**Kick-off: VTOL fixed-wing hybrid drone for survey work**

Our survey customers map farmland, quarries and power lines from sites with no runway. They need an electric drone that takes off and lands vertically, cruises on a wing, and comes with a folding service stand. We plan 100 sets a year.

**Flight**
- 2.5 hours at 80 km/h with the mapping camera, drawing 300 W on average from a 44.4 V pack, plus two minutes of hover.
- Other payloads up to 2.5 kg; a shorter flight is accepted with these.
- Take-off mass at most 15 kg; span at most 2.8 m.
- Gusts and pull-ups to 3.8 g. Hover under control in 10 m/s of wind.
- RTK position for every photo, and a heading that motor currents don't disturb.
- A fault in a servo or camera supply must not cut power to the flight controller.

**Camera (given)**
- 0.75 kg, body 74 x 100 x 42 mm, lens 62 mm across and 48 mm long, looking straight down.
- Four M3 threads on a 50 x 70 mm pattern in its top.

**Field use**
- It comes apart for transport without tools, into parts no longer than 1.6 m.
- It lands on stubble and rough grass: the lifting rotors run at least 100 mm above the ground.
- It may wait in full sun, with its skin 30 °C hotter than the structure inside.

**Stand**
- It holds the complete aircraft with its wings at least 750 mm above the floor, and folds flat.
- It carries 300 N, which is the aircraft with a technician leaning on it.
- It weighs at most 4 kg.

Our own shop and regular suppliers cover machining, sheet and tube work, welding, casting, plastics forming and moulding, printing, laminating, woodwork, electronics and painting.

---

**What the brief asks of the structure**

Two cases size the aircraft. With the camera it weighs about 12 kg. With 2.5 kg of payload and a smaller pack it weighs about 13 kg, or 128 N, and I use that for strength. At 3.8 g each half wing then lifts 13 x 9.81 x 3.8 / 2 = 242 N.

**Getting up, and getting along**

1. **Four fixed lift rotors and a separate pusher.** Tilting two lift rotors forward would save the cruise motor. But a 15 x 5 inch propeller advances 127 mm a turn, so at 80 km/h (22.2 m/s) it needs 10,500 rpm before it pulls at all. Its limit is 9,500, and a coarser one would take more power in the hover. The 16.5 x 10 inch pusher passes that point at 5,250 rpm.

2. **Lift drives.** Each rotor gives 53 N at its peak. Four give 212 N, 1.66 times the heaviest weight. Blade drag is about 20 N mm per newton of thrust, so the peak needs 1.07 N m; the motor gives 1.3. At 260 rpm/V, 9,500 rpm needs 37 V plus the winding's drop, out of 44.4.

3. **Yaw.** The booms are canted 2° inward, which takes 362 x sin 2° = 12.6 N mm per newton from the 20 that drag gives. So each motor face is also toed 2° toward the wing, which returns 391 x sin 2° = 13.6.

4. **Rotors hang under the booms.** Above them, they would blow down on pods 79 mm wide. The price is longer legs.

5. **Pusher behind the tail.** A nose propeller would take the place of the pitot tube and blow over the fuselage. Two tail panels 32° up and a ventral fin sit on the tail cone. A tail on the booms would add servo plugs to joints that are opened every day.

**A 2.5 m wing that comes off at the root**

6. **Span and area.** The wing has 0.495 m². With a maximum lift coefficient of 1.3 it stalls at 18 m/s, which leaves room under 22.2. At a span of 2.0 m, induced drag in cruise would rise from 2.3 to 3.6 N, about 50 W more from the pack at 60% drive efficiency.

7. **The joint.** A split outboard of the booms would see less bending, but leaves a centre section over 800 mm wide on the fuselage. I split at 110 mm from the centre line, so each wing is 1.14 m long. Two carbon tubes slide into bonded sleeves. The main one, 20 x 16 mm, carries 242 N x 488 mm = 118 N m at the fuselage's box sides. That is 255 MPa on 464 mm³, where a carbon tube wrapped mostly lengthwise bears 500 or more. An over-centre latch holds each wing home.

8. **Wing structure.** Carbon caps of 10 x 1 mm on plywood webs carry the bending. Formed ABS skins give the shape. Hot skin on cool plywood sees about 2,200 MPa x 65e-6 x 30 = 4.3 MPa, so stringers keep the flat panels to 46 mm. These buckle at about 5 MPa.

9. **Control surfaces.** At 3.8 g the aircraft flies at about 35 m/s. Full dynamic pressure on an aileron of 0.024 m² gives 18 N at 23 mm, or 0.41 N m. The servo gives 0.6 rated and 1.1 peak at the hinge. The ruddervators are smaller and use the same servo.

**Booms that hang on two thumb screws**

10. A 20 x 20 x 1 mm carbon tube runs between the two motor plates. Both rotors at full thrust put about 16 N m on it at its plug window, where 270 mm³ remain: 59 MPa. A nylon saddle joins it to the wing with two spigots and two M5 thumb screws 123 mm apart. The rear spigot locates the boom. The front seat is slotted 1 mm along the boom, because the spacing of printed parts scatters.

11. Each leg bolts to the saddle's inner side. Both legs and the fin make a three-point gear.

**Power that survives a fault**

12. The pack is 22 Ah, 977 Wh and 4 kg. Five motors at their peak would draw 4 x 36 + 28 = 172 A, close under the 175 A fuse, so the controllers are set to hold the sum to 164. Each motor branch has its own 40 A fuse. Five separately fused converters feed main and spare flight control, ailerons, tail and camera. The spare one has its own lead from the power board, with a 5 A fuse: on a common lead, one break would take both the flight controller's inputs.

13. The flight controller stands on four gel dampers of 1.5 N/mm. With its 75 g that gives 45 Hz, far below the 120 Hz of a hovering rotor. Compasses sit 930 mm out in the wings, and two survey antennas stand 363 mm apart on the spine.

14. Leads run inside throughout. The 8 AWG pack leads reach a power board behind the wing. 14 AWG pairs cross the root and boom joints in plugs with 40 A contacts, which float to find their sockets. The four lift controllers' fins stand in the air that the rotors draw; the pusher's controller lies over louvres in the belly.

**The stand**

15. Two crossed legs of 22 mm square steel tube turn on one bolt, and a knob locks them. Under 300 N the locking tip sees 2 x 150 x 212 / 44 = 1,450 N, 41 MPa in shear, where even mild steel bears about 135. A leg sees at most 300 x 212 = 64 N m at the pivot, about 110 MPa beside its bush, and yields at 235. Padded bars lie under the inner wings. Two hook-and-loop straps, 25 mm wide and 1 m long, come in the stand's kit. Each goes round its bar ahead of the wing and behind it, and over the wing between.

**How the pieces are made**

- **Fuselage, wing and pod shells:** vacuum-formed ABS, then routed. There are 14 in an aircraft, 1,400 a year. Laminates would be lighter, but each would hold its mould through a cure, and the mass limit doesn't call for them. Forming asks for draft and open shapes, so every body is split.
- **Saddles, fairings, tail, ailerons, legs, hatches, root and boom ribs:** sintered PA12, for hollow shapes with seats and ducts. Closed cells need holes to empty the powder.
- **Bulkheads, the other ribs, webs, trays:** 3 mm birch plywood, laser-cut with tabs and slots that locate each other.
- **Motor plates, camera plate, pusher mount, hubs:** 6061 aluminium, milled or turned.
- **Stand:** sawn steel tube, a laser-cut disc and printed tees.
- **Bought:** carbon sections, motors, controllers, propellers, servos, latches, connectors, avionics and pack.

**Order of assembly**

1. Slot bulkheads, box sides, trays and longerons together; bond on the lower shell, tail cone and upper shell.
2. Bond in the centre sleeves, fin and root fairings; fit the boards, cruise controller, camera and pusher.
3. Build each wing on its boom rib, close the skins, hinge the aileron and fit the latch.
4. Bond saddle, formers and motor plates to the boom tube; fit controllers, pods, motors and legs.
5. Slide on the wings, hang the booms, fit the tail, strap in the pack.

For service, three hatches open by captive thumb screws. Each pod top comes off after one screw, and the motor's screws are reached through holes in it.

**Check against the brief**

| Target | Verdict |
|---|---|
| 2.5 h, 300 W, 44.4 V | To be tested. 750 Wh of cruise and 74 of hover use 84% of the pack; the 300 W is an estimate |
| 80 km/h | To be tested; 1.2 times stall speed at 13 kg |
| 2.5 kg payload | To be tested; it needs a 16 Ah pack, and flight drops to about 1.6 h |
| Mass 15 kg | Met by estimate, 12 to 13 kg |
| Span 2.8 m | Met, 2.5 m |
| 3.8 g | Main joiner holds by calculation; whole wing to be proof-loaded |
| 10 m/s wind, RTK, heading | To be tested |
| Supply faults | Met, by a 2 A fuse at each converter, behind 10 A in the common lead of four and 5 A in the spare one's own |
| Camera | Met: it hangs on its four M3 threads and looks straight down when the thrust axis is level. The bay follows the fuselage's slope, so a flat plate would turn the lens 4° aft; the camera plate is a wedge that turns it 4° forward. The hatch's lens hole, 72 mm wide, lies 3 mm ahead of the dampers' middle, and its tongue is short enough to pass the lens |
| No tools, 1.6 m | Met; the fuselage with its pitot cover is 1.40 m. The tail stays on |
| Rotors 100 mm up | Met, about 120 mm |
| Sun | Not shown: the wing's widest panels bear 5 MPa against 4.3, but a skin formed 0.1 mm thin loses that little margin. The sheet must leave 1.15 mm there at its thinnest, or the stringers move closer; then wing and fuselage to be tested |
| Stand 750 mm, flat, 4 kg | Met: bars at 850 mm, folds, about 3.2 kg and 0.05 kg of straps. Wider feet and any stronger legs must keep to the 0.75 kg left and still fold flat |
| Stand 300 N | Missed for a lean on an outer wing or the tail, which tips it. Lock and legs hold by calculation; the welds, and the wing skins where they lie on the bars, to be tested |
| 100 a year | Suits the processes above; not costed |

**Weak spots I accept or must still mend**

- An upright pusher blade clears the ground by only 14 mm, so the pusher must stay stopped until the aircraft has climbed. The belly antenna clears it by 40 mm. Stubble can reach both, even with the pusher stopped: the pusher needs a device that parks its blades level, and the antenna a flexible foot or a higher place. Neither is in the model yet. The flight controller locks the pusher in every take-off until 10 m over the take-off point, which leaves room for the barometer's error, and in every landing from the hover down. In cruise the lock is off, because a quarry's floor can lie below the take-off point.
- With four rotors, losing one in hover loses the aircraft. The manual must keep people clear of every hover, by a distance still to be worked out from the hover's height, the wind and the time it takes to cut the rotors.
- The main fuse is only 3 A above the summed peak, and a drained pack gives more current for the same power. So each lift controller is limited to 40 A and the pusher's to 30 A, and the flight controller stops the pusher once the lift rotors together draw 130 A. The supplies' 109 W take up to 4 A. The fuse then sees at most 4 x 40 + 4 = 164 A, or 130 + 30 + 4 = 164 A with the pusher. Below 40 V the limit trims the peak thrust.

- With 2.5 kg aboard, the centre of gravity lies an estimated 18 mm ahead of the neutral point, still to be tested.
- Each latch's wire is set by hand to its wing.
- The straps tie the aircraft to the stand's top bars, but a push can still tip both. Wider, longer feet, still to be sized together with the lock and legs, must stop that. Marks on the outer wings and tail, not in the model yet, are to forbid leaning there, which the buyer must still be asked to accept: 300 - 128 = 172 N at a wing tip, 1 m outside its bar, bends the wing with 172 N m, past the 118 of its strength case.
- Landing loads on the legs still need drop tests.

**Open points**

- The stand's wider feet, with the lock and legs to match: the model that follows doesn't have them yet.
- The distance from a hover that the manual must state.
- The pusher's parking device and the belly antenna's foot or place.
- The marks against leaning, and the buyer's consent to that limit.
- All four hold up the release.

design.py (build123d, millimetres) builds the pieces and their assembly, and ends with product, the parts list, where each made piece names the folder of its shop programs. Its other words: bodies: what moves as one, the first standing still; joins: how the copies of a body hold; joints: a tree, each at 0 in the pose drawn; loops: pins that close a linkage; followers: pushed along until they touch; cables: drawn only; order: each copy with the way it comes from, and how far; show: about six seconds of the product at work; bends: pressed aside as the other moves; yearly: how many are made in a year; spec: the ratings, loads, sizes and flows of such a product; drives: what moves each axis; tools: tool points with their payload; balances: it walks, flies, swims or balances. Part 1 of 4:

FILE: design.py
"""INSEE-250: a VTOL fixed-wing mapping drone on its service stand. X runs to the right wing, Y to the nose, Z up."""

import math
from bisect import bisect
from collections import namedtuple
from functools import cache
from itertools import accumulate

from build123d import *


DRAFT = 1.5
SEAM = 0.09  # half the bond line between two formed halves
FIT = 0.15  # bond line, or play between ground carbon tubes
PLAY = 0.3  # across a sintered or laser-cut seat
PLY = 3  # frames, ribs and webs
SIDES = (-1, 1)

# Stand
STAND_AT = (-25, -20)
STAND_SPLAY, STAND_ARM = 27, 468  # from upright; pivot to each bar
STAND_TUBE, STAND_WALL = 22, 1.2
TOP_BAR, FOOT_BAR = 370, 480
CAP_D, CAP_LENGTH, CAP_END = 34, 36, 4
TEE_WALL, TEE_REACH, TEE_SEAT, TEE_WIDTH, TEE_WEB = 4, 82, 15, 84, 22
DISC_R, DISC_FLATS, DISC_T, INDEX_R, INDEX_STEP, INDEX_HOLE = 52, 42, 2.5, 44, 13.5, (8, 7)
PIVOT_D, KNOB_TIP, PAD_R = 8, (6.7, 3), 21
BUSH, WELD_CHAMFER = (14, 9), 0.8  # crush tube in a leg
BAR_DROP = 39.5  # top bars under the thrust line
PIVOT_HEIGHT = CAP_D / 2 + STAND_ARM * math.cos(math.radians(STAND_SPLAY))
AXIS_HEIGHT = 2 * PIVOT_HEIGHT - CAP_D / 2 + BAR_DROP

# Fuselage, about its parting plane, which falls toward the nose: y, half width, above, below, fullness above and below
HULL_DROP, HULL_PITCH, HULL_WALL = 55, 4, 1.5
HULL_ROWS = ((422, 0, 0, 0, 2.1, 2.1), (385, 48, 46, 38, 2.1, 2.1), (330, 76, 72, 57, 2.1, 2.1), (250, 95, 91, 67, 2.1, 2.1),
             (150, 101, 101, 75, 2.1, 2.1), (50, 101, 103, 82, 2.1, 2.1), (-60, 98, 98, 88, 2.1, 2.1), (-160, 91, 89, 87, 2.1, 2.1),
             (-270, 78, 78, 76, 2.1, 2.1), (-360, 64, 67, 63, 2.1, 2.1), (-470, 48, 54, 48, 2.1, 2.1), (-570, 37, 43, 36, 2.1, 2),
             (-680, 29, 33, 29, 2, 2), (-800, 24, 24, 24, 2, 2))
HULL_JOINT, SPIGOT = -545, 12  # the tail cone is a piece of its own
TAIL_END = -786
Hatch = namedtuple("Hatch", "front back front_half back_half side screw_x screw_y")
BATTERY_HATCH = Hatch(324, 93, 58, 68, 1, 58, 152)
AVIONICS_HATCH = Hatch(-150, -382, 55, 42, 1, 27, -368)
CAMERA_HATCH = Hatch(75, -108, 58, 58, -1, 18, -98)
HATCHES = (BATTERY_HATCH, AVIONICS_HATCH, CAMERA_HATCH)
HATCH_CORNER, HATCH_GAP, HATCH_LIP, FRAME_T = 16, 0.5, 7, 1.6
HATCH_SCREW, HATCH_NECK, RETAINER = 8, (2.3, 3.5), (6, 1)  # a washer on its neck keeps each screw in the hatch, as its handle
LOUVRES = [(0, -410 - 13 * k) for k in range(5)]
LOUVRE, VENT, VENT_AT = (50, 5), (11, 78), (32, -340)
GILLS, GILL, GILL_Z = [-623 - 13 * k for k in range(4)], (5, 13), -17
HELIX_AT, HELIX_D, HELIX_HEIGHT, HELIX_FLANGE = (0, -117, -480), 25, 55, 35
WHIP_AT, STUB_AT = (-270, -9), (10, -122)
ANTENNA_PADS = ((24, 1.8), (HELIX_FLANGE, 2.8), (HELIX_FLANGE, 3.6), (16, 2.4), (16, 1.8))  # diameter, and the antenna's height over the shell: three helixes, side, belly
SMA_D, SMA_THREAD, SMA_BORE, SMA_HEX, SMA_BODY = 6.35, 11, 9, (8, 2), 7  # SMA, 1/4-36
SMA_SINK, SMA_GAP, PAD_HOLE = SMA_THREAD - SMA_BORE, 0.3, 12  # each antenna is screwed home on its socket's tip, and stays clear of its pad
PITOT_Z, PITOT_D, PITOT_TIP, PITOT_SLOT = -35, 6, 470, (6.05, 20, 389)

# Inside the fuselage
BULKHEADS = (335, 84, -135, -396)
LONGERON_WIDTH, LONGERON_ENDS = 10, (375, -528)
TAB = 24
BATTERY, BATTERY_Y, BATTERY_FLOOR, HANDLE = (84, 200, 112), sum(BULKHEADS[:2]) / 2, -46, (70, 22)
STOP, STOP_PEGS, STOP_PAD = (44, 22, 30), (6, 20), (40, 18, 2)  # the pad is squeezed from 3
STRAPS, STRAP = (170, 250), (20, 1.5)
BATTERY_PLUG, BATTERY_PLUG_Z = (40, 18, 20), 83
BOX_SIDE_X, BOX_SIDE_Z = 52, (10, 70)
RAIL, RAIL_X, RAIL_Z = (10, 5), 43, 24
CAMERA, CAMERA_Y, LENS, LENS_HOLE = (74, 100, 42), 17, (62, 48), 72  # the lens dips into the hole, and the hatch slides 5.5 past it
CAMERA_PLATE, CAMERA_SCREWS, CAMERA_DAMPER_Y = (96, 100, 2), (50, 70), 42
CAMERA_SEAT = (-3, -5.5)  # y and z of the camera's top from the middle of its dampers' lower ends
DAMPER_D, DAMPER_HEIGHT, STANDOFF_HEIGHT = 10, 10, 8
TRAY_Z, TRAY_WIDTH, TRAY_SHELVES, TRAY_STUD = -9, 80, (124, 92), 8
BOARD, BOARD_CORNER, BOARD_Y, BOARD_SCREWS = (72, 88, 2), 3, -204, (63, 79)
TERMINALS_APART, TERMINAL_Y, TERMINAL_HEIGHT, BRANCH_PITCH, BRANCH_Y, XT60_PITCH, FEED_AT = 22, 35, 12, 13, -22, 7.2, (30.5, 24)
TERMINAL_HOLE, TERMINAL_PINS = 1.5, [(2.54 * i, 2.54 * j) for i in (0, -1, 1, -2, 2) for j in (0, -1, 1, -2, 2)]  # press-fit pins on the 0.1 inch grid
REGULATOR, REGULATOR_Y, REGULATOR_SCREWS = (98, 64, 1.6), -68, (2 * RAIL_X, 56)
REGULATOR_IN, SPARE_IN, OUTLET_PITCH, OUTLET_Y = (0, 26.5), (24, -12), 16, -27
OUTLETS = {name: (OUTLET_PITCH * (k - 2), OUTLET_Y) for k, name in enumerate(("tail", "camera", "ailerons", "spare", "main"))}
AUTOPILOT, AUTOPILOT_Y, AUTOPILOT_SCREWS = (44, 70, 24), -298, (32, 80)
GNSS, GNSS_AT = (12, 42, 40), (48, -226)
RADIO, RADIO_AT = (12, 56, 36), (-52, -215)
RECEIVER, RECEIVER_AT = (9, 36, 24), (48, -180)
AIRSPEED, AIRSPEED_AT, AIRSPEED_WAY = (20, 16, 9), (26, -16), 52
SWITCH_AT, SWITCH_HOLE, SWITCH_DEPTH = (0, -215), 8, 16
SPREADER, SPREADER_Y, SPREADER_SCREWS, CRUISE_ESC_Y = (46, 112, 3), -407, (12, 49), -433

# Lifting surfaces: span stations, leading and trailing edge at both, NACA thickness, camber and trailing edge, flap ends, horn, servo seat
Panel = namedtuple("Panel", "root end lead trail shape flap throw horn seat")
WING = Panel(110, 1133, (83, 32), (-160, -127), (0.15, 0.04, 2.6), (617, 1133), 20, 727, 14)
TAIL = Panel(42, 308, (-564, -651), (-763, -786), (0.09, 0, 1.4), (55, 308), 25, 116, 7.4)
WING_DROP, DIHEDRAL, INCIDENCE, TAIL_DIHEDRAL = 14, 0.85, 3.3, 32
WING_TIP_ROWS = ((1133, 32, -127, 0), (1170, 28, -126, 1), (1200, 18, -122, 5), (1225, -2, -115, 11), (1242, -40, -108, 18), (1250, -82, -104, 22))  # x, edges, rise
TAIL_TIP_ROWS = ((308, -651, -786, 0), (335, -673, -789, 0), (353, -704, -791, 0), (362, -742, -792, 0), (365, -772, -792, 0))
FIN_ROWS = ((18, -558, -759, 0), (52, -581, -762, 0), (130, -650, -774, 0), (195, -714, -783, 0), (212, -738, -785, 0), (221, -760, -787, 0))
FIN_SHAPE, FIN_TUBE_Y = (0.1, 0, 1.6), -715
LEG_ROWS = ((49, 120, 52, 0), (126, 92, 38, 0), (222, 58, 25, 0))
LEG_SHAPE, LEG_X, LEG_HEAD, LEG_SCREWS, LEG_SCREW_Z = (0.16, 0, 2), 372, 8, (68, 106), (-29, -43)
LEG_STRIP, LEG_STRIP_ENDS, LEG_STRIP_U, LEG_STRIP_SINK = 160, (58, 214), 0.35, 0.3  # a carbon strip under the paint of each face, against buckling
WING_WALL, THINNING, WING_BOND, PRINT_WALL = 1.15, 0.1, 0.19, 0.9  # the top skin thins toward the hinge line
HINGE_U, HINGE_GAP, FLAP_GAP, HINGE_TAPE = 0.74, 0.6, 1.2, (14, 0.2)
LATCH_Y, LATCH_POST, LATCH_SCREWS = 29, 100, (117, 129)
LATCH_PIVOT, LATCH_PIN, LATCH_WIDTH, LATCH_END, LATCH_THROW, BAIL_WIRE, BAIL_DRAW = (4, 9), (14, 7.8), 7.2, 30, 80, 1.6, 0.25  # out from the seam and up; the bail pulls under the pivot, past centre
FAIRING_FACE, LATCH_SEAT, LATCH_SEAT_DROP = WING.root - 0.05, (12, 5), 4  # the wing bears on the fairing close under the bail, so its bending hardly changes the pull
KEEPER_D, KEEPER_NECK, KEEPER_COLLAR, KEEPER_FLANGE, KEEPER_HEIGHT, KEEPER_STUD = 6.5, 5, 9, 10, 11, 5

# Inside the wing and the tail
SPAR_U, CAP, SPAR_ENDS = 0.28, (10, 1), (114, 1120)
ROOT_RIB, BOOM_RIB, NOSE_STRIP = 8, 18, 7.5
RIBS = (250, 505, 615, 860, 1000)
STRINGERS = ((0.47, 0), (0.66, 0), (0.83, 0), (0.52, 1), (0.68, 2), (0.84, 2))  # share of the chord; from root to boom (0), boom to tip (1) or boom to aileron (2)
STRINGER_EDGE, STRINGER_BRIDGE, STRINGER_WINDOW, STRINGER_PITCH = 5, 4, 36, 46
COMPASS, COMPASS_X = (24, 12, 6), 930
TIP_HOLLOW_END = 1220  # further out the leading edge sweeps back sharply, and the tip is solid
PEG_SLOT = 0.4  # the rear peg between an aileron's halves has this much more play along the chord
Joiner = namedtuple("Joiner", "y z d bore reach")
JOINERS = (Joiner(-14, -1, 20, 16, 424), Joiner(-91, -9, 10, 8, 258))
SLEEVE_WALL, SLEEVE_PLAY = 1, 0.2  # the sleeves are bonded over a pair of gauge rods, so that every wing and fuselage has the same spacing
PLUG_FLANGE, PLUG_SCREWS, PLUG_NOSE, PLUG_BODY, PLUG_GAP = (53, 12.5, 0.8), 47, (38.4, 7.9, 6.2), (41.3, 10.7, 4.5), 6.6  # D-sub 9W4, shell size B, and its mated flanges' distance
PLUG_POWER, PLUG_CUP, PLUG_BUSH, PLUG_FLOAT, PLUG_Y = (8.2, 15), (5, 6), 0.4, 0.5, -54
TAIL_PLUG, TAIL_PLUG_Y = (10, 5, 7), -655
TAIL_TUBE, TAIL_TUBE_Y, TAIL_TUBE_ROOT = (8, 6, 120), -618, 12
TONGUE, TONGUE_Y = (14, 12, 5), -688
CONE_WEBS = ((TAIL_TUBE_Y, ((-20, 30, 30), (16.5, 17, 7))), (FIN_TUBE_Y, ((9, 22, 22),)))  # y, then z and size of the ways for leads and air

# Servo linkage
SERVO, SERVO_SHAFT, SERVO_FACE, SERVO_LUGS = (34, 30, 10), 7, 4, ((-21, 10.5), (-21, -26.5))
ARM, HORN, PUSHROD, LINK_T = 22, 25, 62, 2
COVER, COVER_AT = (54, 50, 1), (-17, -8)
COVER_SCREWS = [(x, COVER_AT[1] + side * 21) for side in SIDES for x in (-40, -29, -13, 6)]

# Booms, about their parting plane
BOOM_X, BOOM_DROP, ROTOR_Y = 391, 39, 362
CANT, TOE = 2, 2  # each thrust line leans inward, and toward the wing; per newton of thrust, yaw is 20.1 N mm from drag - 12.6 from the cant + 13.6 from the toe
POD_ROWS = ((424, 0, 0, 0, 2.2, 2.2), (410, 19, 10, 10, 2.2, 2.2), (388, 33, 17, 17, 2.2, 2.3), (358, 39.5, 20, 20, 2.3, 2.4), (330, 36, 20, 19, 2.3, 2.4),
            (300, 24, 19, 14, 2.4, 2.6), (270, 17, 19, 11, 2.8, 3), (230, 16, 19, 10, 3, 3), (140, 17, 19, 10, 3, 3))
POD_WALL, POD_JOINT, POD_OPENING, KEY_HOLE = 1.2, 170, 57, 6.5
SADDLE_ROWS = ((-170, 16.6), (-135, 19.5), (0, 18.5), (110, 17), (170, 16.6))  # y, half width
BOOM_SCREWS, BOOM_SEAT, BOOM_BOSS = ((30, 55.5, 30), (-93, 43.5, 20)), 21, 12  # y, height of the head's seat, length
BOOM_SPIGOT, BOOM_PILLAR, BOOM_PLUG_Z = 10, 16, 27.25  # the spigots are 3 deep in their pillars before the plug's shell meets its socket
BOOM_SLOT = 1  # the rear spigot, beside the plug, locates the boom; the front one has this much more play along it
BOOM_TUBE, BOOM_TUBE_Z, BOOM_TUBE_END, FORMER_Y, LEAD_SLOT = 20, 4, 333, 245, (12, 24, 269)
SPINE, SPINE_TONGUE, POD_SCREW_Y = (8, 1.8), 5, 398
PLATE_T, PLATE_Z, PLATE_WIDTH, PLATE_STEP, PLATE_BLEND, SHAFT_HOLE = 5, -4.9, 30, -20, 6, 12
PLATE_TONGUE, PLATE_FLOOR, RIB_WIDTH, PLATE_BOLT_Z = 50, 9.5, 2, -1
ESC, ESC_BODY, ESC_Y, ESC_SCREWS = (26, 40, 12), 6, 305, 28

# Drives
Motor = namedtuple("Motor", "can length foot cap shaft bearing circle screw teeth tooth poles wall")
LIFT_MOTOR = Motor(53, 29, 5, 5, 6, 13, 25, 3, 18, 2.8, 22, 1.6)
CRUISE_MOTOR = Motor(50, 52, 9, 8, 8, 16, 30, 4, 12, 3.1, 14, 1.9)
BEARING_WIDTH, COLLAR = 5, 3
HUB_D, HUB_HEIGHT, HUB_CIRCLE, HUB_STUD, HUB_SINK, HUB_PILOT, DRIVE_PIN = 25, 21, 17, 15, 5.5, 3, (3, 10, 6)
HUB_SEAM, BELL_GROOVE = (8, 0.6, 0.4), (2.5, 0.8)  # place, width and depth; width and depth
NUT_SPAN, NUT_LOBE, NUT_BOSS, NUT_HEIGHT = 19, 6, 11, 6
LIFT_HUB, PUSHER_HUB = (24, 6), (22, 14)
LIFT_BLADE = ((9, 17, 2, 0.2), (25, 26, 16, 0.13), (55, 42, 18, 0.07), (90, 37, 13, 0.06), (130, 28, 9, 0.07), (170, 18, 7, 0.08), (186, 12, 6, 0.1), (190.5, 6, 6, 0.18))  # r, chord, pitch angle, thickness
PUSHER_BLADE = ((8, 15, 14, 0.45), (24, 20, 28, 0.28), (60, 37, 31, 0.12), (85, 38, 25, 0.1), (130, 29, 17, 0.09), (175, 19, 13, 0.09), (204, 12, 11, 0.1), (210, 5, 11, 0.2))
PUSHER_ANGLE = 40
SPINNER_D, SPINNER_LENGTH, DRIVER, BACKPLATE = 48, 56, 3, 3
MOUNT_D, MOUNT_BORE, MOUNT_LENGTH, MOUNT_FLANGE, MOUNT_WALL, MOUNT_SCREW_Z, MOUNT_WAY = 44, 37.4, 18, 2, 3.5, 10, (9, 13.5)

# Frames
STAND = Pos(*STAND_AT, PIVOT_HEIGHT)
AIR = Pos(0, 0, AXIS_HEIGHT)
HULL = AIR * Pos(0, 0, -HULL_DROP) * Rot(-HULL_PITCH, 0, 0)
WING_AT = AIR * Pos(0, 0, -WING_DROP) * Rot(0, -DIHEDRAL, 0) * Rot(INCIDENCE, 0, 0)
TAIL_AT = AIR * Rot(0, -TAIL_DIHEDRAL, 0)
FIN_AT = AIR * Rot(0, 90, 0)
BOOM = AIR * Pos(BOOM_X, 0, -BOOM_DROP) * Rot(0, -CANT, 0)
MOTOR_SEAT = Pos(0, ROTOR_Y, PLATE_Z) * Rot(TOE, 0, 0)  # on a boom
PUSHER = AIR * Pos(0, TAIL_END - MOUNT_FLANGE, 0) * Rot(90, 0, 0)
ACROSS = Plane.YZ.location  # a flat piece that stands across the span
UPRIGHT = Plane.XZ.location  # a flat piece that stands across the fuselage
OVER = Rot(180, 0, 0)


# ---------------------------------------------------------------- placing

def within(frame, place):
    """The place as seen from the frame."""
    return frame.inverse() * place


def sided(place, side, flat=False):
    """The place on the right (1) or left (-1) of a piece that is even about its YZ plane, or about XY if it is flat."""
    if side > 0:
        return place
    plane = Plane(place)
    origin, x, z = (Vector(-v.X, v.Y, v.Z) for v in (plane.origin, plane.x_dir, plane.z_dir))
    return Plane(origin, x_dir=x if flat else -x, z_dir=-z if flat else z).location


def corners(width, length, at=(0, 0)):
    return [(at[0] + i * width / 2, at[1] + j * length / 2) for j in SIDES for i in SIDES]


def circle_of(d, count, start=0):
    return [(d / 2 * math.cos(a := math.radians(start + 360 * k / count)), d / 2 * math.sin(a)) for k in range(count)]


# ---------------------------------------------------------------- features

def boss(d, z0, z1, *spots, on=Location(), mode=Mode.ADD):
    with BuildSketch(Plane(on * Pos(0, 0, z0))) as sketch:
        with Locations(*spots or [(0, 0)]):
            Circle(d / 2)
    extrude(sketch.sketch, amount=z1 - z0, mode=mode)


def bore(d, z0, z1, *spots, on=Location()):
    boss(d, z0, z1, *spots, on=on, mode=Mode.SUBTRACT)


def pad(width, length, z0, z1, *spots, r=0, on=Location(), mode=Mode.ADD):
    with BuildSketch(Plane(on * Pos(0, 0, z0))) as sketch:
        with Locations(*spots or [(0, 0)]):
            if 2 * r >= min(width, length):
                SlotOverall(max(width, length), min(width, length), rotation=90 * (length > width))
            elif r:
                RectangleRounded(width, length, r)
            else:
                Rectangle(width, length)
    extrude(sketch.sketch, amount=z1 - z0, mode=mode)


def pocket(width, length, z0, z1, *spots, r=0, on=Location()):
    pad(width, length, z0, z1, *spots, r=r, on=on, mode=Mode.SUBTRACT)


def turned(*outline):
    """Revolves an outline of (radius, z) about Z."""
    with BuildSketch(Plane.XZ) as sketch:
        Polygon(*outline, align=None)
    revolve(sketch.sketch, Axis.Z)


def taper(d0, d1, z0, z1, *spots, on=Location(), mode=Mode.ADD):
    with Locations(*(on * Pos(*spot, z0) for spot in spots or [(0, 0)])):
        Cone(d0 / 2, d1 / 2, z1 - z0, align=(Align.CENTER, Align.CENTER, Align.MIN), mode=mode)


def hexagon(across, z0, z1, on=Location(), mode=Mode.ADD):
    with BuildSketch(Plane(on * Pos(0, 0, z0))) as sketch:
        RegularPolygon(across / 2, 6, major_radius=False)
    extrude(sketch.sketch, amount=z1 - z0, mode=mode)


def hex_socket(across, z0, z1, on=Location()):
    hexagon(across, z0, z1, on, Mode.SUBTRACT)


def other_hand(part):
    with BuildPart() as twin:
        add(part)
        mirror(about=Plane.YZ, mode=Mode.REPLACE)
    return twin.part


# ---------------------------------------------------------------- sculpted forms

def eased(rows, at):
    """The row at a place between the given ones, on curves that pass through them and never overshoot."""
    steps = [b[0] - a[0] for a, b in zip(rows, rows[1:])]
    rates = [[(v - u) / h for u, v in zip(a[1:], b[1:])] for a, b, h in zip(rows, rows[1:], steps)]
    slopes = [rates[0], *([2 * p * q / (p + q) if p * q > 0 else 0 for p, q in zip(a, b)] for a, b in zip(rates, rates[1:])), rates[-1]]
    k = min(max(bisect([r[0] for r in rows], at) - 1, 0), len(steps) - 1)
    t, h = (at - rows[k][0]) / steps[k], steps[k]
    return [(1 + 2 * t) * (1 - t) ** 2 * a + t * (1 - t) ** 2 * h * p + t * t * (3 - 2 * t) * b + t * t * (t - 1) * h * q
            for a, b, p, q in zip(rows[k][1:], rows[k + 1][1:], slopes[k], slopes[k + 1])]


def girth(rows, y, inset=0, lead=0):
    """Half width, height above and depth below the parting of a round-nosed body, inset under its skin and lead behind y; then its fullness."""
    nose = rows[0][0]
    along = [(math.sqrt(nose - r[0]), *r[1:]) for r in rows]
    here, aft = eased(along, math.sqrt(nose - y)), eased(along, math.sqrt(nose - y + 0.01))
    slopes = [(b - a) / 0.01 for a, b in zip(here[:3], aft)]
    return [v + s * lead - inset * math.hypot(1, s) for v, s in zip(here, slopes)] + here[3:]


def arch(y, half, high, power):
    """Half a section across Y: a full ellipse that leans in from the parting by the draft."""
    lean, turns = math.tan(math.radians(DRAFT)) * abs(high), [k * math.pi / 200 for k in range(201)]
    rise = [math.sin(t) ** (2 / power) if 0 < k < 200 else 0 for k, t in enumerate(turns)]
    fine = [Vector((half - lean * r) * math.copysign(abs(math.cos(t)) ** (2 / power), math.cos(t)), y, high * r) for t, r in zip(turns, rise)]
    run = [0, *accumulate((b - a).length for a, b in zip(fine, fine[1:]))]
    spots = [(bisect(run, s := run[-1] * k / 12) - 1, s) for k in range(1, 12)]
    points = [fine[0], *(fine[i] + (fine[i + 1] - fine[i]) * ((s - run[i]) / (run[i + 1] - run[i])) for i, s in spots), fine[-1]]
    ways = [Vector(-lean, 0, way * high).normalized() * (run[-1] / 12) for way in (1, -1)]
    return Edge.make_spline(points, ways, parameters=list(range(13)), scale=False)


def ring(y, half, above, below, upper, lower, side=0, past=0):
    """A whole section, or its upper (1) or lower (-1) half on a skirt that reaches past the parting."""
    top, bottom = arch(y, half, above, upper), arch(y, half, -below, lower)
    if not side:
        return Wire([top, bottom])
    skirt = [(-half, y, 0), (-half - 0.1, y, -side * past), (half + 0.1, y, -side * past), (half, y, 0)]
    return Wire([top if side > 0 else bottom, *(Edge.make_line(a, b) for a, b in zip(skirt, skirt[1:]))])


@cache
def pod_form(rows, end, inset=0, side=0, past=0):
    """A round-nosed body from its nose back to y = end."""
    nose, length, rings = rows[0][0], rows[0][0] - end, []
    for k in range(41):  # the sections crowd toward the nose
        y = nose - length * (math.sqrt(1.4 * ((k + 0.35) / 40.35) ** 2 + 0.04) - 0.2)
        slope = (girth(rows, y - 0.01)[0] - girth(rows, y)[0]) / 0.01
        lead = inset * max(slope, 0) / math.hypot(1, slope) * (k < 40)
        rings.append(ring(y - lead, *girth(rows, y, inset, lead), side, past))
    return Solid.make_loft(rings)


@cache
def trunk(rows, front, back, inset=0, side=0, past=0):
    """A length of such a body, clear of its nose."""
    count = max(round((front - back) / 14), 2)
    return Solid.make_loft([ring(y := front + (back - front) * k / count, *girth(rows, y, inset), side, past) for k in range(count + 1)])


def foil_height(u, chord, side, thick, camber, edge):
    """Height of the upper (1) or lower (-1) face of a NACA four-digit section at the fraction u of its chord."""
    half = 5 * thick * (0.2969 * math.sqrt(u) - 0.126 * u - 0.3516 * u ** 2 + 0.2843 * u ** 3 - 0.1036 * u ** 4)
    mean = camber * ((0.8 * u - u * u) / 0.16 if u < 0.4 else (0.2 + 0.8 * u - u * u) / 0.36)
    return chord * (mean + side * half) + side * edge / 2 * u


def foil_points(x, nose, tail, side, shape, inset=0, rise=0, start=0, stop=1):
    """Points of one face from start to stop of the chord, inset under the skin."""
    chord, points = nose - tail, []
    for k in range(13):
        t = math.sqrt(start) + (math.sqrt(stop) - math.sqrt(start)) * k / 12
        a, b = (Vector(x, nose - chord * s * s, rise + foil_height(s * s, chord, side, *shape)) for s in (t, t + 1e-5))
        way = (b - a).normalized() if t else Vector(0, 0, side)
        points.append(a + Vector(0, -way.Z, way.Y) * side * inset)
    return points


def curve(points):
    return Edge.make_spline(points, parameters=list(range(len(points))))


def foil(x, nose, tail, shape, inset=0, rise=0, start=0, stop=1):
    """A wing section across X, or the part of it from start to stop."""
    top, bottom = (foil_points(x, nose, tail, side, shape, inset, rise, start, stop) for side in (1, -1))
    if not start:
        return Wire([curve(top[::-1] + bottom[1:]), Edge.make_line(bottom[-1], top[-1])])
    return Wire([curve(top[::-1]), Edge.make_line(top[0], bottom[0]), curve(bottom), Edge.make_line(bottom[-1], top[-1])])


@cache
def blade(rows, shape, inset=0, first=None, last=None, stop=1):
    """A fin or tip through rows of (x, leading edge, trailing edge, rise); its sections crowd toward the end."""
    first, last = first or rows[0][0], last or rows[-1][0]
    stations = [first + (last - first) * math.sin(0.14 * k) / math.sin(1.4) for k in range(11)]
    return Solid.make_loft([foil(x, *(row := eased(rows, x))[:2], shape, inset, row[2], stop=stop) for x in stations])


def edges_at(panel, x):
    share = (x - panel.root) / (panel.end - panel.root)
    return [a + (b - a) * share for a, b in (panel.lead, panel.trail)]


@cache
def panel_form(panel, x0, x1, inset=0, start=0, stop=1):
    return Solid.make_loft([foil(x, *edges_at(panel, x), panel.shape, inset, 0, start, stop) for x in (x0, x1)], True)


def skin_point(panel, x, u, side):
    lead, trail = edges_at(panel, x)
    return Vector(x, lead - u * (lead - trail), foil_height(u, lead - trail, side, *panel.shape))


def chord_share(panel, x, y):
    lead, trail = edges_at(panel, x)
    return (lead - y) / (lead - trail)


def on_skin(panel, x, u, side):
    """A place on the upper (1) or lower (-1) skin: X runs out along it, Z stands square on it, upward."""
    here = skin_point(panel, x, u, side)
    along, ahead = skin_point(panel, x + 1, u, side) - here, skin_point(panel, x, u - 0.001, side) - here
    return Plane(here, x_dir=along, z_dir=along.cross(ahead)).location


def hull_height(x, y, side, rows=HULL_ROWS):
    half, above, below, upper, lower = girth(rows, y)
    high, power, share = (above, upper, 1) if side > 0 else (below, lower, 1)
    for _ in range(8):
        share = max(1 - abs(x / (half - math.tan(math.radians(DRAFT)) * high * share)) ** power, 0) ** (1 / power)
    return side * high * share


def on_hull(x, y, side, rows=HULL_ROWS):
    """A place on the back (1) or belly (-1), with Z pointing out of it."""
    z = hull_height(x, y, side, rows)
    across, ahead = Vector(0.2, 0, hull_height(x + 0.1, y, side, rows) - hull_height(x - 0.1, y, side, rows)), Vector(0, 0.1, hull_height(x, y + 0.1, side, rows) - z)
    return Plane((x, y, z), x_dir=across, z_dir=across.cross(ahead) * side).location


# ---------------------------------------------------------------- fuselage

LINING = HULL_WALL + FIT  # what is bonded inside the shell lies this far under its face
TAIL_IN_HULL = within(HULL, TAIL_AT)
CROSSINGS = [within(HULL, AIR * Pos(0, j.y, j.z)).position for j in JOINERS]
PLUG_SEAT = PLUG_GAP + PLUG_FLANGE[2] + PLUG_BUSH  # from the socket's flange to the seat of the plug's float bushes
PLUG_SPOTS, PLUG_CUPS = [(side * PLUG_SCREWS / 2, 0) for side in SIDES], [(side * x, 0) for side in SIDES for x in PLUG_POWER]
ROOT_PLUG = WING_AT * Pos(WING.root + FIT - PLUG_SEAT, PLUG_Y, skin_point(WING, WING.root, chord_share(WING, WING.root, PLUG_Y), 0).Z) * ACROSS
ROOT_WAYS = [(within(HULL, ROOT_PLUG * Pos(side * sum(PLUG_POWER) / 2, 0)).position, 13 if side else 7) for side in (-1, 0, 1)]
SLEEVE_HOLES = [(p.Y, p.Z, j.d + 2 * SLEEVE_WALL + 0.5) for p, j in zip(CROSSINGS, JOINERS)]
SIDE_HOLES = [*SLEEVE_HOLES, *((p.Y, p.Z, d) for p, d in ROOT_WAYS)]
HELIX_SEATS = [Pos(0, y, hull_height(0, y, 1) + rise) for y, (_, rise) in zip(HELIX_AT, ANTENNA_PADS)]
WHIP_SEAT = Pos(girth(HULL_ROWS, WHIP_AT[0])[0] + ANTENNA_PADS[3][1], *WHIP_AT) * ACROSS
STUB_SEAT = Pos(*STUB_AT, hull_height(*STUB_AT, -1) - ANTENNA_PADS[4][1]) * OVER
ANTENNA_SEATS = [*HELIX_SEATS, WHIP_SEAT, STUB_SEAT]
SWITCH_SEAT = on_hull(*SWITCH_AT, -1)
CAMERA_DAMPERS = corners(2 * RAIL_X, 2 * CAMERA_DAMPER_Y)
CAMERA_TURN = Pos(0, *CAMERA_SEAT) * Rot(HULL_PITCH, 0, 0)  # it takes the fuselage's slope out again
LENS_Y = CAMERA_Y + (CAMERA_TURN * Pos(0, 0, -CAMERA[2] - LENS[1])).position.Y
BOARD_POSTS, AUTOPILOT_POSTS = corners(*BOARD_SCREWS, (0, BOARD_Y)), corners(*AUTOPILOT_SCREWS, (0, AUTOPILOT_Y))
SPREADER_POSTS = [(side * SPREADER_SCREWS[0], SPREADER_Y + SPREADER_SCREWS[1]) for side in SIDES]
SPREADER_Z = TRAY_Z + STANDOFF_HEIGHT
REGULATOR_POSTS = corners(*REGULATOR_SCREWS, (0, REGULATOR_Y))
RAIL_HOLES = [y for way in SIDES for y in (way * CAMERA_DAMPER_Y, REGULATOR_Y - CAMERA_Y + way * REGULATOR_SCREWS[1] / 2)]
ESC_SPOTS = [(0, way * ESC_SCREWS / 2) for way in SIDES]
STOP_Y = [BATTERY_Y + way * (BATTERY[1] / 2 + STOP_PAD[2] + STOP[1] / 2) for way in SIDES]


def hatch_outline(hatch, grow=0):
    with BuildSketch() as outline:
        Polygon((hatch.back_half, hatch.back), (hatch.front_half, hatch.front), (-hatch.front_half, hatch.front), (-hatch.back_half, hatch.back), align=None)
        fillet(outline.vertices(), HATCH_CORNER)
        if grow:
            offset(amount=grow)
    return outline.sketch


def hatch_screws(hatch):
    return [on_hull(side * hatch.screw_x, hatch.screw_y, hatch.side) for side in SIDES]


@cache
def half_shell(rows, end, wall, side):
    with BuildPart() as shell:
        add(pod_form(rows, end - 8, 0, side, 1))
        add(pod_form(rows, end - 12, wall, side, 2), mode=Mode.SUBTRACT)
        pad(400, 1200, side * SEAM, side * 200, (0, end + FIT + 600), mode=Mode.INTERSECT)
    return shell.part


def hull_layer(front, back, outer, inner, side):
    """What lies between two depths under the back or belly."""
    with BuildPart() as layer:
        add(trunk(HULL_ROWS, front, back, outer, side, 1))
        add(trunk(HULL_ROWS, front + 3, back - 3, inner, side, 2), mode=Mode.SUBTRACT)
    return layer.part


@cache
def make_upper_shell():
    with BuildPart() as shell:
        add(half_shell(HULL_ROWS, HULL_JOINT, HULL_WALL, 1))
        for hatch in (BATTERY_HATCH, AVIONICS_HATCH):
            extrude(hatch_outline(hatch), amount=150, mode=Mode.SUBTRACT)
        bore(PAD_HOLE, 0, 150, *((0, y) for y in HELIX_AT))
        for y, z, d in SIDE_HOLES:
            bore(d, -150, 150, (y, z), on=ACROSS)
    return shell.part


@cache
def make_lower_shell():
    with BuildPart() as shell:
        add(half_shell(HULL_ROWS, HULL_JOINT, HULL_WALL, -1))
        extrude(hatch_outline(CAMERA_HATCH), amount=-150, mode=Mode.SUBTRACT)
        pocket(*LOUVRE, -150, 0, *LOUVRES, r=LOUVRE[1] / 2)
        pocket(*VENT, -150, 0, *((side * VENT_AT[0], VENT_AT[1]) for side in SIDES), r=3)
        bore(PAD_HOLE, -150, 0, STUB_AT)
        bore(SWITCH_HOLE, -6, 6, on=SWITCH_SEAT)
        bore(PAD_HOLE, -150, 150, WHIP_AT, on=ACROSS)
        pocket(*PITOT_SLOT[:2], -150, 0, (0, PITOT_SLOT[2]), r=PITOT_D)
    return shell.part


def tongue_place(hatch):
    return on_hull(0, hatch.front - HATCH_LIP, hatch.side) * Rot(0, 0, 0 if hatch.side > 0 else 180)


@cache
def make_hatch(hatch):
    under = LINING + FRAME_T + 0.9
    with BuildPart() as cover:
        add(half_shell(HULL_ROWS, HULL_JOINT, HULL_WALL, hatch.side))
        extrude(hatch_outline(hatch, -HATCH_GAP), amount=150 * hatch.side, mode=Mode.INTERSECT)
        with BuildSketch(tongue_place(hatch) * ACROSS):  # the tongue hooks under the lip
            Polygon((-10, 0.3 - HULL_WALL), (-10, -under - 2.6), (3.5, -under - 2.6), (3.5, -under - 0.5), (2, -under), (-2.5, -under), (-2.5, 0.3 - HULL_WALL), align=None)
        extrude(amount=7, both=True)
        for place in hatch_screws(hatch):
            bore(3.4, -4, 2, on=place)
        if hatch == CAMERA_HATCH:
            bore(LENS_HOLE, -150, 0, (0, LENS_Y))
    return cover.part


@cache
def make_hatch_frame(hatch):
    """The lip on which a hatch lies, with a boss and an insert for each thumb screw"""
    with BuildPart() as frame:
        add(hull_layer(hatch.front + 12, hatch.back - 12, LINING, LINING + FRAME_T, hatch.side))
        with BuildSketch():
            add(hatch_outline(hatch, HATCH_LIP))
            add(hatch_outline(hatch, -HATCH_LIP), mode=Mode.SUBTRACT)
            with Locations(*((side * hatch.screw_x, hatch.screw_y) for side in SIDES)):
                Circle(7.5)
        extrude(amount=150 * hatch.side, mode=Mode.INTERSECT)
        for place in hatch_screws(hatch):
            boss(RETAINER[0] + 4, -HATCH_SCREW - 0.5, -LINING - 0.8, on=place)
            bore(RETAINER[0] + 2 * PLAY, -HATCH_NECK[1], 0, on=place)
            bore(4, -HATCH_SCREW - 1, 0, on=place)
    return frame.part


@cache
def make_belly_vent():
    """The grille over the right air outlet."""
    with BuildPart() as vent:
        add(hull_layer(VENT_AT[1] + 50, VENT_AT[1] - 50, -2.2, -FIT, -1))
        with BuildSketch():
            with Locations(VENT_AT):
                RectangleRounded(VENT[0] + 4, VENT[1] + 6, 3)
                with GridLocations(0, VENT[1] / 3, 1, 3):
                    RectangleRounded(VENT[0] - 3, VENT[1] / 3 - 3, 2, mode=Mode.SUBTRACT)
        extrude(amount=-150, mode=Mode.INTERSECT)
    return vent.part


@cache
def make_antenna_pad(k):
    """A bush in the shell: the socket's hexagon is keyed in it from inside, and its nut bears on the level top."""
    seat, (d, _) = ANTENNA_SEATS[k], ANTENNA_PADS[k]
    with BuildPart() as plinth:
        taper(d + 4, d, -SMA_GAP - 9, -SMA_GAP, on=seat)
        add(trunk(HULL_ROWS, seat.position.Y + 30, seat.position.Y - 30, -FIT), mode=Mode.SUBTRACT)
        boss(PAD_HOLE - PLAY, -SMA_SINK - SMA_HEX[1] - 1.5, -SMA_GAP, on=seat)
        hex_socket(SMA_HEX[0] + PLAY, -SMA_SINK - 5, -SMA_SINK, on=seat)
        bore(SMA_D + PLAY, -SMA_SINK, 0, on=seat)
    return plinth.part


def bulkhead_place(k):
    return HULL * Pos(0, BULKHEADS[k], 0) * UPRIGHT


@cache
def make_bulkhead(k):
    """Notched for the longerons and slotted for what stands on it"""
    slim = min((girth(HULL_ROWS, BULKHEADS[k] + way * PLY / 2, LINING) for way in SIDES), key=lambda sizes: sum(sizes[:3]))
    slot, box_z = PLY + PLAY, sum(BOX_SIDE_Z) / 2
    battery_tab, tray_tab = (0, BATTERY_FLOOR - PLY / 2, TAB + PLAY, slot, 0), (0, TRAY_Z - PLY / 2, TAB + PLAY, slot, 0)
    box = [cut for side in SIDES for cut in ((side * BOX_SIDE_X, box_z, slot, TAB + PLAY, 0), (side * RAIL_X, RAIL_Z + RAIL[1] / 2, RAIL[0] + PLAY, RAIL[1] + PLAY, 0))]
    cuts = [[battery_tab, (0, 22, 84, 54, 22)],
            [battery_tab, *box, *((side * 47, -11, 46, 52, 16) for side in SIDES), (0, 52, 76, 28, 12), (0, BATTERY_PLUG_Z, BATTERY_PLUG[0] + PLAY, BATTERY_PLUG[1] + PLAY, 0)],
            [tray_tab, *box, (0, -44, 104, 50, 24), (0, 56, 76, 38, 16), (0, 9, 120, 16, 7)],
            [tray_tab, (0, SPREADER_Z + 23 - FIT, 60, 46, 6), (0, -33, 52, 24, 11)]][k]
    with BuildPart() as bulkhead:
        with BuildSketch():
            add(Face(ring(0, *slim)).moved(UPRIGHT.inverse()))
            with Locations(*((side * slim[0], 0) for side in SIDES)):
                Rectangle(2 * (LONGERON_WIDTH + FIT), slot, mode=Mode.SUBTRACT)
            for x, z, width, height, r in cuts:
                with Locations((x, z)):
                    RectangleRounded(width, height, r, mode=Mode.SUBTRACT) if r else Rectangle(width, height, mode=Mode.SUBTRACT)
            if k == 0:
                with Locations((0, PITOT_Z), (AIRSPEED_WAY, AIRSPEED_AT[1])):
                    Circle((PITOT_D + FIT) / 2, mode=Mode.SUBTRACT)
        extrude(amount=PLY / 2, both=True)
    return bulkhead.part


@cache
def make_longeron():
    """It follows the seam and is the bonding land of both halves"""
    front, back = LONGERON_ENDS
    edge = [(girth(HULL_ROWS, y, LINING + 0.1)[0], y) for y in (front + (back - front) * (k / 30) ** 1.4 for k in range(31))]
    inner = [(x - LONGERON_WIDTH + 0.6, y) for x, y in edge]
    with BuildPart() as longeron:
        with BuildSketch():
            with BuildLine():
                Spline(*edge)
                Line(edge[-1], inner[-1])
                Spline(*inner)
                Line(inner[0], edge[0])
            make_face()
        extrude(amount=PLY / 2, both=True)
    return longeron.part


def between(k):
    """Middle and clear length of the bay behind a bulkhead."""
    return (BULKHEADS[k] + BULKHEADS[k + 1]) / 2, BULKHEADS[k] - BULKHEADS[k + 1] - PLY


@cache
def make_battery_tray():
    """Behind a shorter pack, three stops stand in a row"""
    middle, length = between(0)
    front, back, half = middle + length / 2, middle - length / 2, BATTERY[0] / 2 + 9
    with BuildPart() as tray:
        with BuildSketch():
            Polygon((half, back), (half, front - 66), (18, front), (-18, front), (-half, front - 66), (-half, back), align=None)
            with Locations((0, middle)):
                Rectangle(TAB, length + 2 * PLY)
            with Locations(*((side * (BATTERY[0] + STRAP[1]) / 2, y) for y in STRAPS for side in SIDES)):
                RectangleRounded(4, STRAP[0] + 3, 1, mode=Mode.SUBTRACT)
            with Locations((0, sum(STRAPS) / 2)):
                RectangleRounded(54, 46, 12, mode=Mode.SUBTRACT)
            with Locations(*((side * STOP_PEGS[1] / 2, y) for y in (STOP_Y[1], *(STOP_Y[0] + k * (STOP[1] + STOP_PAD[2]) for k in range(3))) for side in SIDES)):
                Circle((STOP_PEGS[0] + PLAY) / 2, mode=Mode.SUBTRACT)
        extrude(amount=PLY / 2, both=True)
    return tray.part


@cache
def make_battery_stop():
    """A chock on two pegs between a bulkhead and the pack, which its slope guides in"""
    width, depth, height = STOP
    with BuildPart() as stop:
        with BuildSketch(Plane.YZ):
            Polygon((-depth / 2, 0), (depth / 2, 0), (depth / 2, height - 10), (depth / 2 - 6, height), (-depth / 2, height), align=None)
            offset(amount=-PLY, mode=Mode.SUBTRACT)
            with Locations((0, STOP_PAD[1] / 2 + 2)):
                Rectangle(depth, PLY)
        extrude(amount=width / 2, both=True)
        pegs = [(way * STOP_PEGS[1] / 2, 0) for way in SIDES]
        boss(STOP_PEGS[0], -PLY, 0, *pegs)
        taper(STOP_PEGS[0] - 2, STOP_PEGS[0], -PLY - 1, -PLY, *pegs)
    return stop.part


@cache
def make_box_side():
    """It takes the wing's lift from the sleeves into two bulkheads"""
    middle, length = between(1)
    with BuildPart() as side:
        with BuildSketch():
            with Locations((middle, sum(BOX_SIDE_Z) / 2)):
                Rectangle(length, BOX_SIDE_Z[1] - BOX_SIDE_Z[0])
                Rectangle(length + 2 * PLY, TAB)
                with Locations((66, 0)):
                    RectangleRounded(56, 36, 14, mode=Mode.SUBTRACT)
            for y, z, d in SLEEVE_HOLES:
                with Locations((y, z)):
                    Circle(d / 2 - 0.1, mode=Mode.SUBTRACT)
            (centre, _), (front, d) = ROOT_WAYS[1:]
            SlotCenterPoint((centre.Y, centre.Z), (front.Y, front.Z), d, mode=Mode.SUBTRACT)
        extrude(amount=PLY / 2, both=True)
    return side.part


@cache
def make_avionics_tray():
    """Every unit stands on its upper side, under the hatch"""
    middle, length = between(2)
    with BuildPart() as tray:
        with BuildSketch():
            with Locations((0, middle)):
                Rectangle(TRAY_WIDTH, length)
                Rectangle(TAB, length + 2 * PLY)
            with Locations((0, BOARD_Y)):
                RectangleRounded(*TRAY_SHELVES, 6)
            with Locations(*BOARD_POSTS, *SPREADER_POSTS, *AUTOPILOT_POSTS):
                Circle(1.6, mode=Mode.SUBTRACT)
        extrude(amount=PLY / 2, both=True)
    return tray.part


@cache
def make_payload_rail():
    middle, length = between(1)
    with BuildPart() as rail:
        pad(RAIL[0], length + 2 * PLY + 4, 0, RAIL[1], (0, middle - CAMERA_Y))
        bore(3, 0, RAIL[1], *((0, y) for y in RAIL_HOLES))
    return rail.part


@cache
def make_camera_plate():
    """A milled wedge: its two edges hang on the dampers along the fuselage's slope, and the seat between them holds the camera level"""
    thick = CAMERA_PLATE[2]
    with BuildPart() as plate:
        pad(*CAMERA_PLATE[:2], -12, 0, r=7)
        pocket(200, 200, -60, 0, on=CAMERA_TURN)
        pocket(CAMERA[0], 200, thick, 40, on=CAMERA_TURN)
        pocket(36, 76, -1, 12, r=12, on=CAMERA_TURN)
        bore(3.4, -1, thick + 1, *corners(*CAMERA_SCREWS), on=CAMERA_TURN)
        bore(3.4, -12, 0, *CAMERA_DAMPERS)
        bore(7, -12, -thick, *CAMERA_DAMPERS)
    return plate.part


@cache
def make_heat_spreader():
    """It reaches over the tail bulkhead's sill and carries the cruise controller above the belly louvres; two screws under the hatch free it"""
    width, length, thick = SPREADER
    with BuildPart() as plate:
        with BuildSketch():
            RectangleRounded(width, length, 4)
            with Locations(*((x, y - SPREADER_Y) for x, y in SPREADER_POSTS)):
                Circle(1.7, mode=Mode.SUBTRACT)
            with Locations(*((x, CRUISE_ESC_Y - SPREADER_Y + y) for x, y in ESC_SPOTS)):
                Circle(1.5, mode=Mode.SUBTRACT)
        extrude(amount=thick / 2, both=True)
    return plate.part


@cache
def make_board(size, screws):
    with BuildPart() as board:
        pad(*size[:2], 0, size[2], r=BOARD_CORNER)
        bore(3.2, 0, size[2], *corners(*screws))
    return board.part


@cache
def make_power_board():
    with BuildPart() as board:
        add(make_board(BOARD, BOARD_SCREWS))
        bore(TERMINAL_HOLE, 0, BOARD[2], *((side * TERMINALS_APART / 2 + x, TERMINAL_Y + y) for side in SIDES for x, y in TERMINAL_PINS))
    return board.part


def make_regulator_board():
    return make_board(REGULATOR, REGULATOR_SCREWS)


def socket_seat(place, depth):
    """Cuts the recess in which a wing socket is screwed down, with room for the floating plug, and the way for its body."""
    pocket(*(size + 2 * PLUG_FLOAT + PLAY for size in PLUG_FLANGE[:2]), -PLUG_FLANGE[2], 12, r=1, on=place)
    pocket(*(size + 2 * PLAY for size in PLUG_BODY[:2]), -depth, 0, r=2, on=place)
    bore(1.7, -7.3, 0, *PLUG_SPOTS, on=place)


def plug_seat(place, depth):
    """Cuts the way in which a wing plug's body floats, and the holes for its bushes' screws."""
    pocket(*(size + 2 * PLUG_FLOAT for size in PLUG_BODY[:2]), PLUG_SEAT - 1, PLUG_SEAT + depth, r=2, on=place)
    bore(1.7, PLUG_SEAT - 1, PLUG_SEAT + 6, *PLUG_SPOTS, on=place)


def fillet_form(inset, x0, x1, stop=1):
    """The wing's root section, swelling toward the fuselage."""
    lead, trail = edges_at(WING, WING.root)
    thick, camber, edge = WING.shape
    swell = lambda x: ((WING.root - x) / 50) ** 2
    stations = [x0 + (x1 - x0) * k / 6 for k in range(7)]
    return Solid.make_loft([foil(x, lead + 26 * swell(x), trail - 34 * swell(x), (thick + 0.02 * swell(x), camber, edge + 12 * swell(x)), inset, 0, 0, stop) for x in stations])


def joiner_place(joiner):
    return AIR * Pos(0, joiner.y, joiner.z) * ACROSS


LATCH = on_skin(WING, WING.root, chord_share(WING, WING.root, LATCH_Y), 1)
KEEPER = LATCH * Pos(LATCH_POST - WING.root, 0, 1)

@cache
def make_root_fairing():
    """The right wing root: its feather edge is faired into the fuselage with resin. It carries the sleeves' ends, the socket and the latch's keeper."""
    face, plug = FAIRING_FACE, within(WING_AT, ROOT_PLUG)
    with BuildPart() as fairing:
        add(fillet_form(0, 48, face))
        add(fillet_form(1.4, 44, face - 2.5, 0.93), mode=Mode.SUBTRACT)
        for joiner in JOINERS:
            boss(joiner.d + 7, 60, face - 1, on=within(WING_AT, joiner_place(joiner)))
        pad(PLUG_FLANGE[0] + 5, PLUG_FLANGE[1] + 5, -8.5, PLUG_SEAT - 1, r=2, on=plug)
        pad(15, KEEPER_FLANGE + 2, -10, -2.1, (1.5, 0), r=2, on=KEEPER)
        boss(KEEPER_FLANGE + 1, -3, 0, on=KEEPER)
        bore(5, -7.5, 0, on=KEEPER)
        add(trunk(HULL_ROWS, 150, -230, -FIT, 1, 1).moved(within(WING_AT, HULL)), mode=Mode.SUBTRACT)
        for joiner in JOINERS:
            bore(joiner.d + 2 * SLEEVE_WALL + PLAY, 40, 120, on=within(WING_AT, joiner_place(joiner)))
        socket_seat(plug, 10)
    return fairing.part


TAIL_PLUG_AT = Pos(TAIL.root, TAIL_PLUG_Y, 0) * ACROSS
TONGUE_AT = Pos(TAIL.root - TONGUE[1] / 2, TONGUE_Y, 0)
TAIL_SCREW_SEAT = -TONGUE[2] / 2 - 3
MOUNT_SCREWS = [Rot(0, 0, 45 + 90 * k) * Pos(MOUNT_D / 2 + 1.7, 0, -MOUNT_SCREW_Z) * ACROSS for k in range(4)]


@cache
def tail_stub():
    """The right tail panel's root as a solid form, with material round its tube and its tongue."""
    face = TAIL.root - 0.05
    with BuildPart() as stub:
        add(panel_form(TAIL, 17, face))
        add(trunk(HULL_ROWS, HULL_JOINT + 4, -800, 0.6).moved(TAIL_IN_HULL.inverse()), mode=Mode.SUBTRACT)
        boss(TAIL_TUBE[0] + 4, TAIL_TUBE_ROOT - 2, face - 1, (TAIL_TUBE_Y, 0), on=ACROSS)
        pad(TONGUE[1] + 1, TONGUE[0] + 4, -TONGUE[2] / 2 - 2, TONGUE[2] / 2 + 2, (-2, 0), on=TONGUE_AT)
    return stub.part


@cache
def make_tail_cone():
    """Two webs inside take the bending of the tail panels' and the fin's tubes."""
    mount = within(HULL, PUSHER)
    fin_socket = within(HULL, FIN_AT) * Pos(0, FIN_TUBE_Y, 0) * ACROSS
    with BuildPart() as room:
        add(trunk(HULL_ROWS, HULL_JOINT - 3, -770, 1.2))
        add(trunk(HULL_ROWS, HULL_JOINT + SPIGOT + 1, HULL_JOINT - 6, LINING + 1.3))
        bore(TAIL_TUBE[0] + 4, TAIL_TUBE_ROOT - 2, 50, on=fin_socket)
        for y, ways in CONE_WEBS:
            with BuildSketch(Plane(within(HULL, AIR * Pos(0, y, 0) * UPRIGHT))):
                Rectangle(100, 120)
                for z, width, height in ways:
                    with Locations((0, z)):
                        RectangleRounded(width, height, height / 2 - 0.5, mode=Mode.SUBTRACT)
            extrude(amount=PLY / 2, both=True, mode=Mode.SUBTRACT)
    with BuildPart() as cone:
        add(trunk(HULL_ROWS, HULL_JOINT, -795))
        add(trunk(HULL_ROWS, HULL_JOINT + SPIGOT, HULL_JOINT - 2, LINING))
        pocket(80, 80, -MOUNT_FLANGE, 30, on=mount)
        add(room.part, mode=Mode.SUBTRACT)
        bore(MOUNT_D + PLAY, -MOUNT_LENGTH - 4, 0, on=mount)
        add(tail_stub().moved(TAIL_IN_HULL))
        add(other_hand(tail_stub().moved(TAIL_IN_HULL)))
        bore(TAIL_TUBE[0] + PLAY, TAIL_TUBE_ROOT, 40, on=fin_socket)
        for side in SIDES:
            root = lambda place: sided(TAIL_IN_HULL * place, side)
            bore(TAIL_TUBE[0] + PLAY, TAIL_TUBE_ROOT, 50, on=root(Pos(0, TAIL_TUBE_Y, 0) * ACROSS))
            pocket(TAIL_PLUG[0] + PLAY, TAIL_PLUG[1] + PLAY, -18, 1, on=root(TAIL_PLUG_AT))
            pocket(TONGUE[1] + 1, TONGUE[0] + 2 * PLAY, -TONGUE[2] / 2, TONGUE[2] / 2 + PLAY, on=root(TONGUE_AT))
            bore(3.4, -12, TONGUE[2] / 2 + 1.2, on=root(TONGUE_AT))
            bore(6.2, -12, TAIL_SCREW_SEAT, on=root(TONGUE_AT))
        pocket(*GILL, -60, 60, *((y, GILL_Z) for y in GILLS), r=GILL[0] / 2, on=within(HULL, AIR * ACROSS))
        for screw in MOUNT_SCREWS:
            bore(3.4, -4, 0, on=mount * screw)
            bore(6.2, 0, 4, on=mount * screw)
    return cone.part


@cache
def make_ventral_fin():
    """With the legs it is the landing gear; its tip carries a wear shoe."""
    depth, lead, trail, _ = FIN_ROWS[-1]
    with BuildPart() as room:
        add(blade(FIN_ROWS, FIN_SHAPE, PRINT_WALL, FIN_ROWS[0][0] - 2, 190, 0.88))
        boss(TAIL_TUBE[0] + 3, 0, TAIL_TUBE_ROOT + TAIL_TUBE[2] + 3, (FIN_TUBE_Y, 0), on=ACROSS, mode=Mode.SUBTRACT)
        pocket(TAIL_TUBE_ROOT + TAIL_TUBE[2], 1.2, -20, 20, ((TAIL_TUBE_ROOT + TAIL_TUBE[2]) / 2, FIN_TUBE_Y))
    with BuildPart() as fin:
        add(blade(FIN_ROWS, FIN_SHAPE))
        add(room.part, mode=Mode.SUBTRACT)
        with Locations(Pos(depth - 1, (lead + trail) / 2, 0) * UPRIGHT):
            Cylinder(4, lead - trail + 6)
        fillet(fin.edges().filter_by(GeomType.CIRCLE).filter_by(lambda e: e.is_closed), 3.5)
        add(trunk(HULL_ROWS, HULL_JOINT, -795, -FIT).moved(within(FIN_AT, HULL)), mode=Mode.SUBTRACT)
        bore(TAIL_TUBE[0] + PLAY, 0, TAIL_TUBE_ROOT + TAIL_TUBE[2] + 1, (FIN_TUBE_Y, 0), on=ACROSS)
    return fin.part


@cache
def make_pusher_mount():
    """The firewall: a cup that slides into the tail cone"""
    with BuildPart() as mount:
        turned((0, 0), (SPINNER_D / 2, 0), (SPINNER_D / 2, -MOUNT_FLANGE), (MOUNT_D / 2, -MOUNT_FLANGE), (MOUNT_D / 2, -MOUNT_LENGTH + 0.5), (MOUNT_D / 2 - 0.5, -MOUNT_LENGTH),
               (MOUNT_BORE / 2, -MOUNT_LENGTH), (MOUNT_BORE / 2, -MOUNT_WALL), (0, -MOUNT_WALL))
        bore(SHAFT_HOLE, -MOUNT_WALL, 0)
        bore(4.5, -MOUNT_WALL, 0, *circle_of(CRUISE_MOTOR.circle, 4, 45))
        bore(MOUNT_WAY[0], -MOUNT_WALL, 0, *circle_of(2 * MOUNT_WAY[1], 2, 90))
        for screw in MOUNT_SCREWS:
            bore(3, -7, 0, on=screw)
    return mount.part


# ---------------------------------------------------------------- control surfaces and their linkage

def hinge_place(panel):
    """On the hinge line at the horn: X along it, Y forward, Z up."""
    here = skin_point(panel, panel.horn, HINGE_U, 1)
    along = skin_point(panel, panel.horn + 1, HINGE_U, 1) - here
    return Plane(here, x_dir=along, z_dir=along.cross(Vector(-along.Y, along.X, 0))).location * Pos(0, 0, 0.15)


def linkage(panel):
    """In the hinge's frame: the servo's place at its shaft, then the pins of its arm and of the horn."""
    hinge = hinge_place(panel)
    near = (hinge * Pos(0, PUSHROD, 0)).position
    u = chord_share(panel, near.X, near.Y)
    z = sum(skin_point(panel, near.X, u, side).Z for side in SIDES) / 2 - near.Z
    y = math.sqrt(PUSHROD ** 2 - (z - ARM + HORN) ** 2)
    fall = skin_point(panel, near.X, u - 0.08, -1) - skin_point(panel, near.X, u + 0.17, -1)
    return Pos(0, y, z) * Rot(math.degrees(math.atan2(fall.Z, fall.Y)), 0, 0), Vector(0, y, z - ARM), Vector(0, 0, -HORN)


def servo_place(panel):
    return hinge_place(panel) * linkage(panel)[0]


def servo_bay(panel):
    """The frame that holds a servo and its cover, about the servo's shaft."""
    with BuildPart() as bay:
        pad(*COVER[:2], -panel.seat, -panel.seat + 3, COVER_AT, r=4)
        boss(6, -panel.seat, -panel.seat + 7, *COVER_SCREWS)
        pad(12, COVER[1] - 2, -panel.seat, SERVO[2] / 2, (SERVO_LUGS[0][0], COVER_AT[1]), r=2)
    return bay.part


def servo_room(panel):
    """What is cut from that frame and from the skin under it."""
    with BuildPart() as room:
        pad(*(size + 0.6 for size in SERVO[:2]), -30, SERVO[2] / 2 + 0.3, (-SERVO_FACE - SERVO[0] / 2, SERVO_SHAFT - SERVO[1] / 2))
        pad(8, 28, -30, SERVO[2] / 2 + 0.3, (-0.5, -1))
        pad(7, SERVO[1] + 14, -30, 1, (SERVO_LUGS[0][0], SERVO_SHAFT - SERVO[1] / 2))
        boss(1.7, 0, SERVO[2] / 2 + 0.9, *SERVO_LUGS)
        pad(COVER[0] + 0.6, COVER[1] + 0.6, -30, -panel.seat, COVER_AT, r=4)
        boss(1.7, -panel.seat - 1, -panel.seat + 6.3, *COVER_SCREWS)
    return room.part


@cache
def make_servo_cover():
    with BuildPart() as cover:
        with BuildSketch():
            with Locations(COVER_AT):
                RectangleRounded(*COVER[:2], 4)
            with Locations(*COVER_SCREWS):
                Circle(1.2, mode=Mode.SUBTRACT)
            with Locations((0, -1)):
                SlotOverall(28, 5, rotation=90, mode=Mode.SUBTRACT)
        extrude(amount=COVER[2] / 2, both=True)
    return cover.part


def horn_root(panel):
    """The horn's upper edge, from front to back, 2 under the flap's top face."""
    hinge, out = hinge_place(panel), []
    for y in (-10, -27):
        here = (hinge * Pos(0, y, 0)).position
        out.append((y, skin_point(panel, here.X, chord_share(panel, here.X, here.Y), 1).Z - here.Z - 2))
    return out


@cache
def make_horn(panel):
    """A curved arm with two lightening holes, whose root is bonded into the flap."""
    front, back = horn_root(panel)
    foot = back[1] - 6
    with BuildPart() as horn:
        with BuildSketch():
            with BuildLine():
                Polyline((0, 3 - HORN), (front[0], foot - 3), front, back, (back[0], foot))
                ThreePointArc((back[0], foot), (-18, 1 - HORN), (0, -3 - HORN))
                RadiusArc((0, -3 - HORN), (0, 3 - HORN), -3)
            make_face()
            with Locations((0, -HORN)):
                Circle(1, mode=Mode.SUBTRACT)
            with Locations((-9.5, 2 - HORN), (-18.5, (foot - HORN) / 2 + 1.5)):
                Circle(2.4, mode=Mode.SUBTRACT)
        extrude(amount=LINK_T / 2, both=True)
    return horn.part
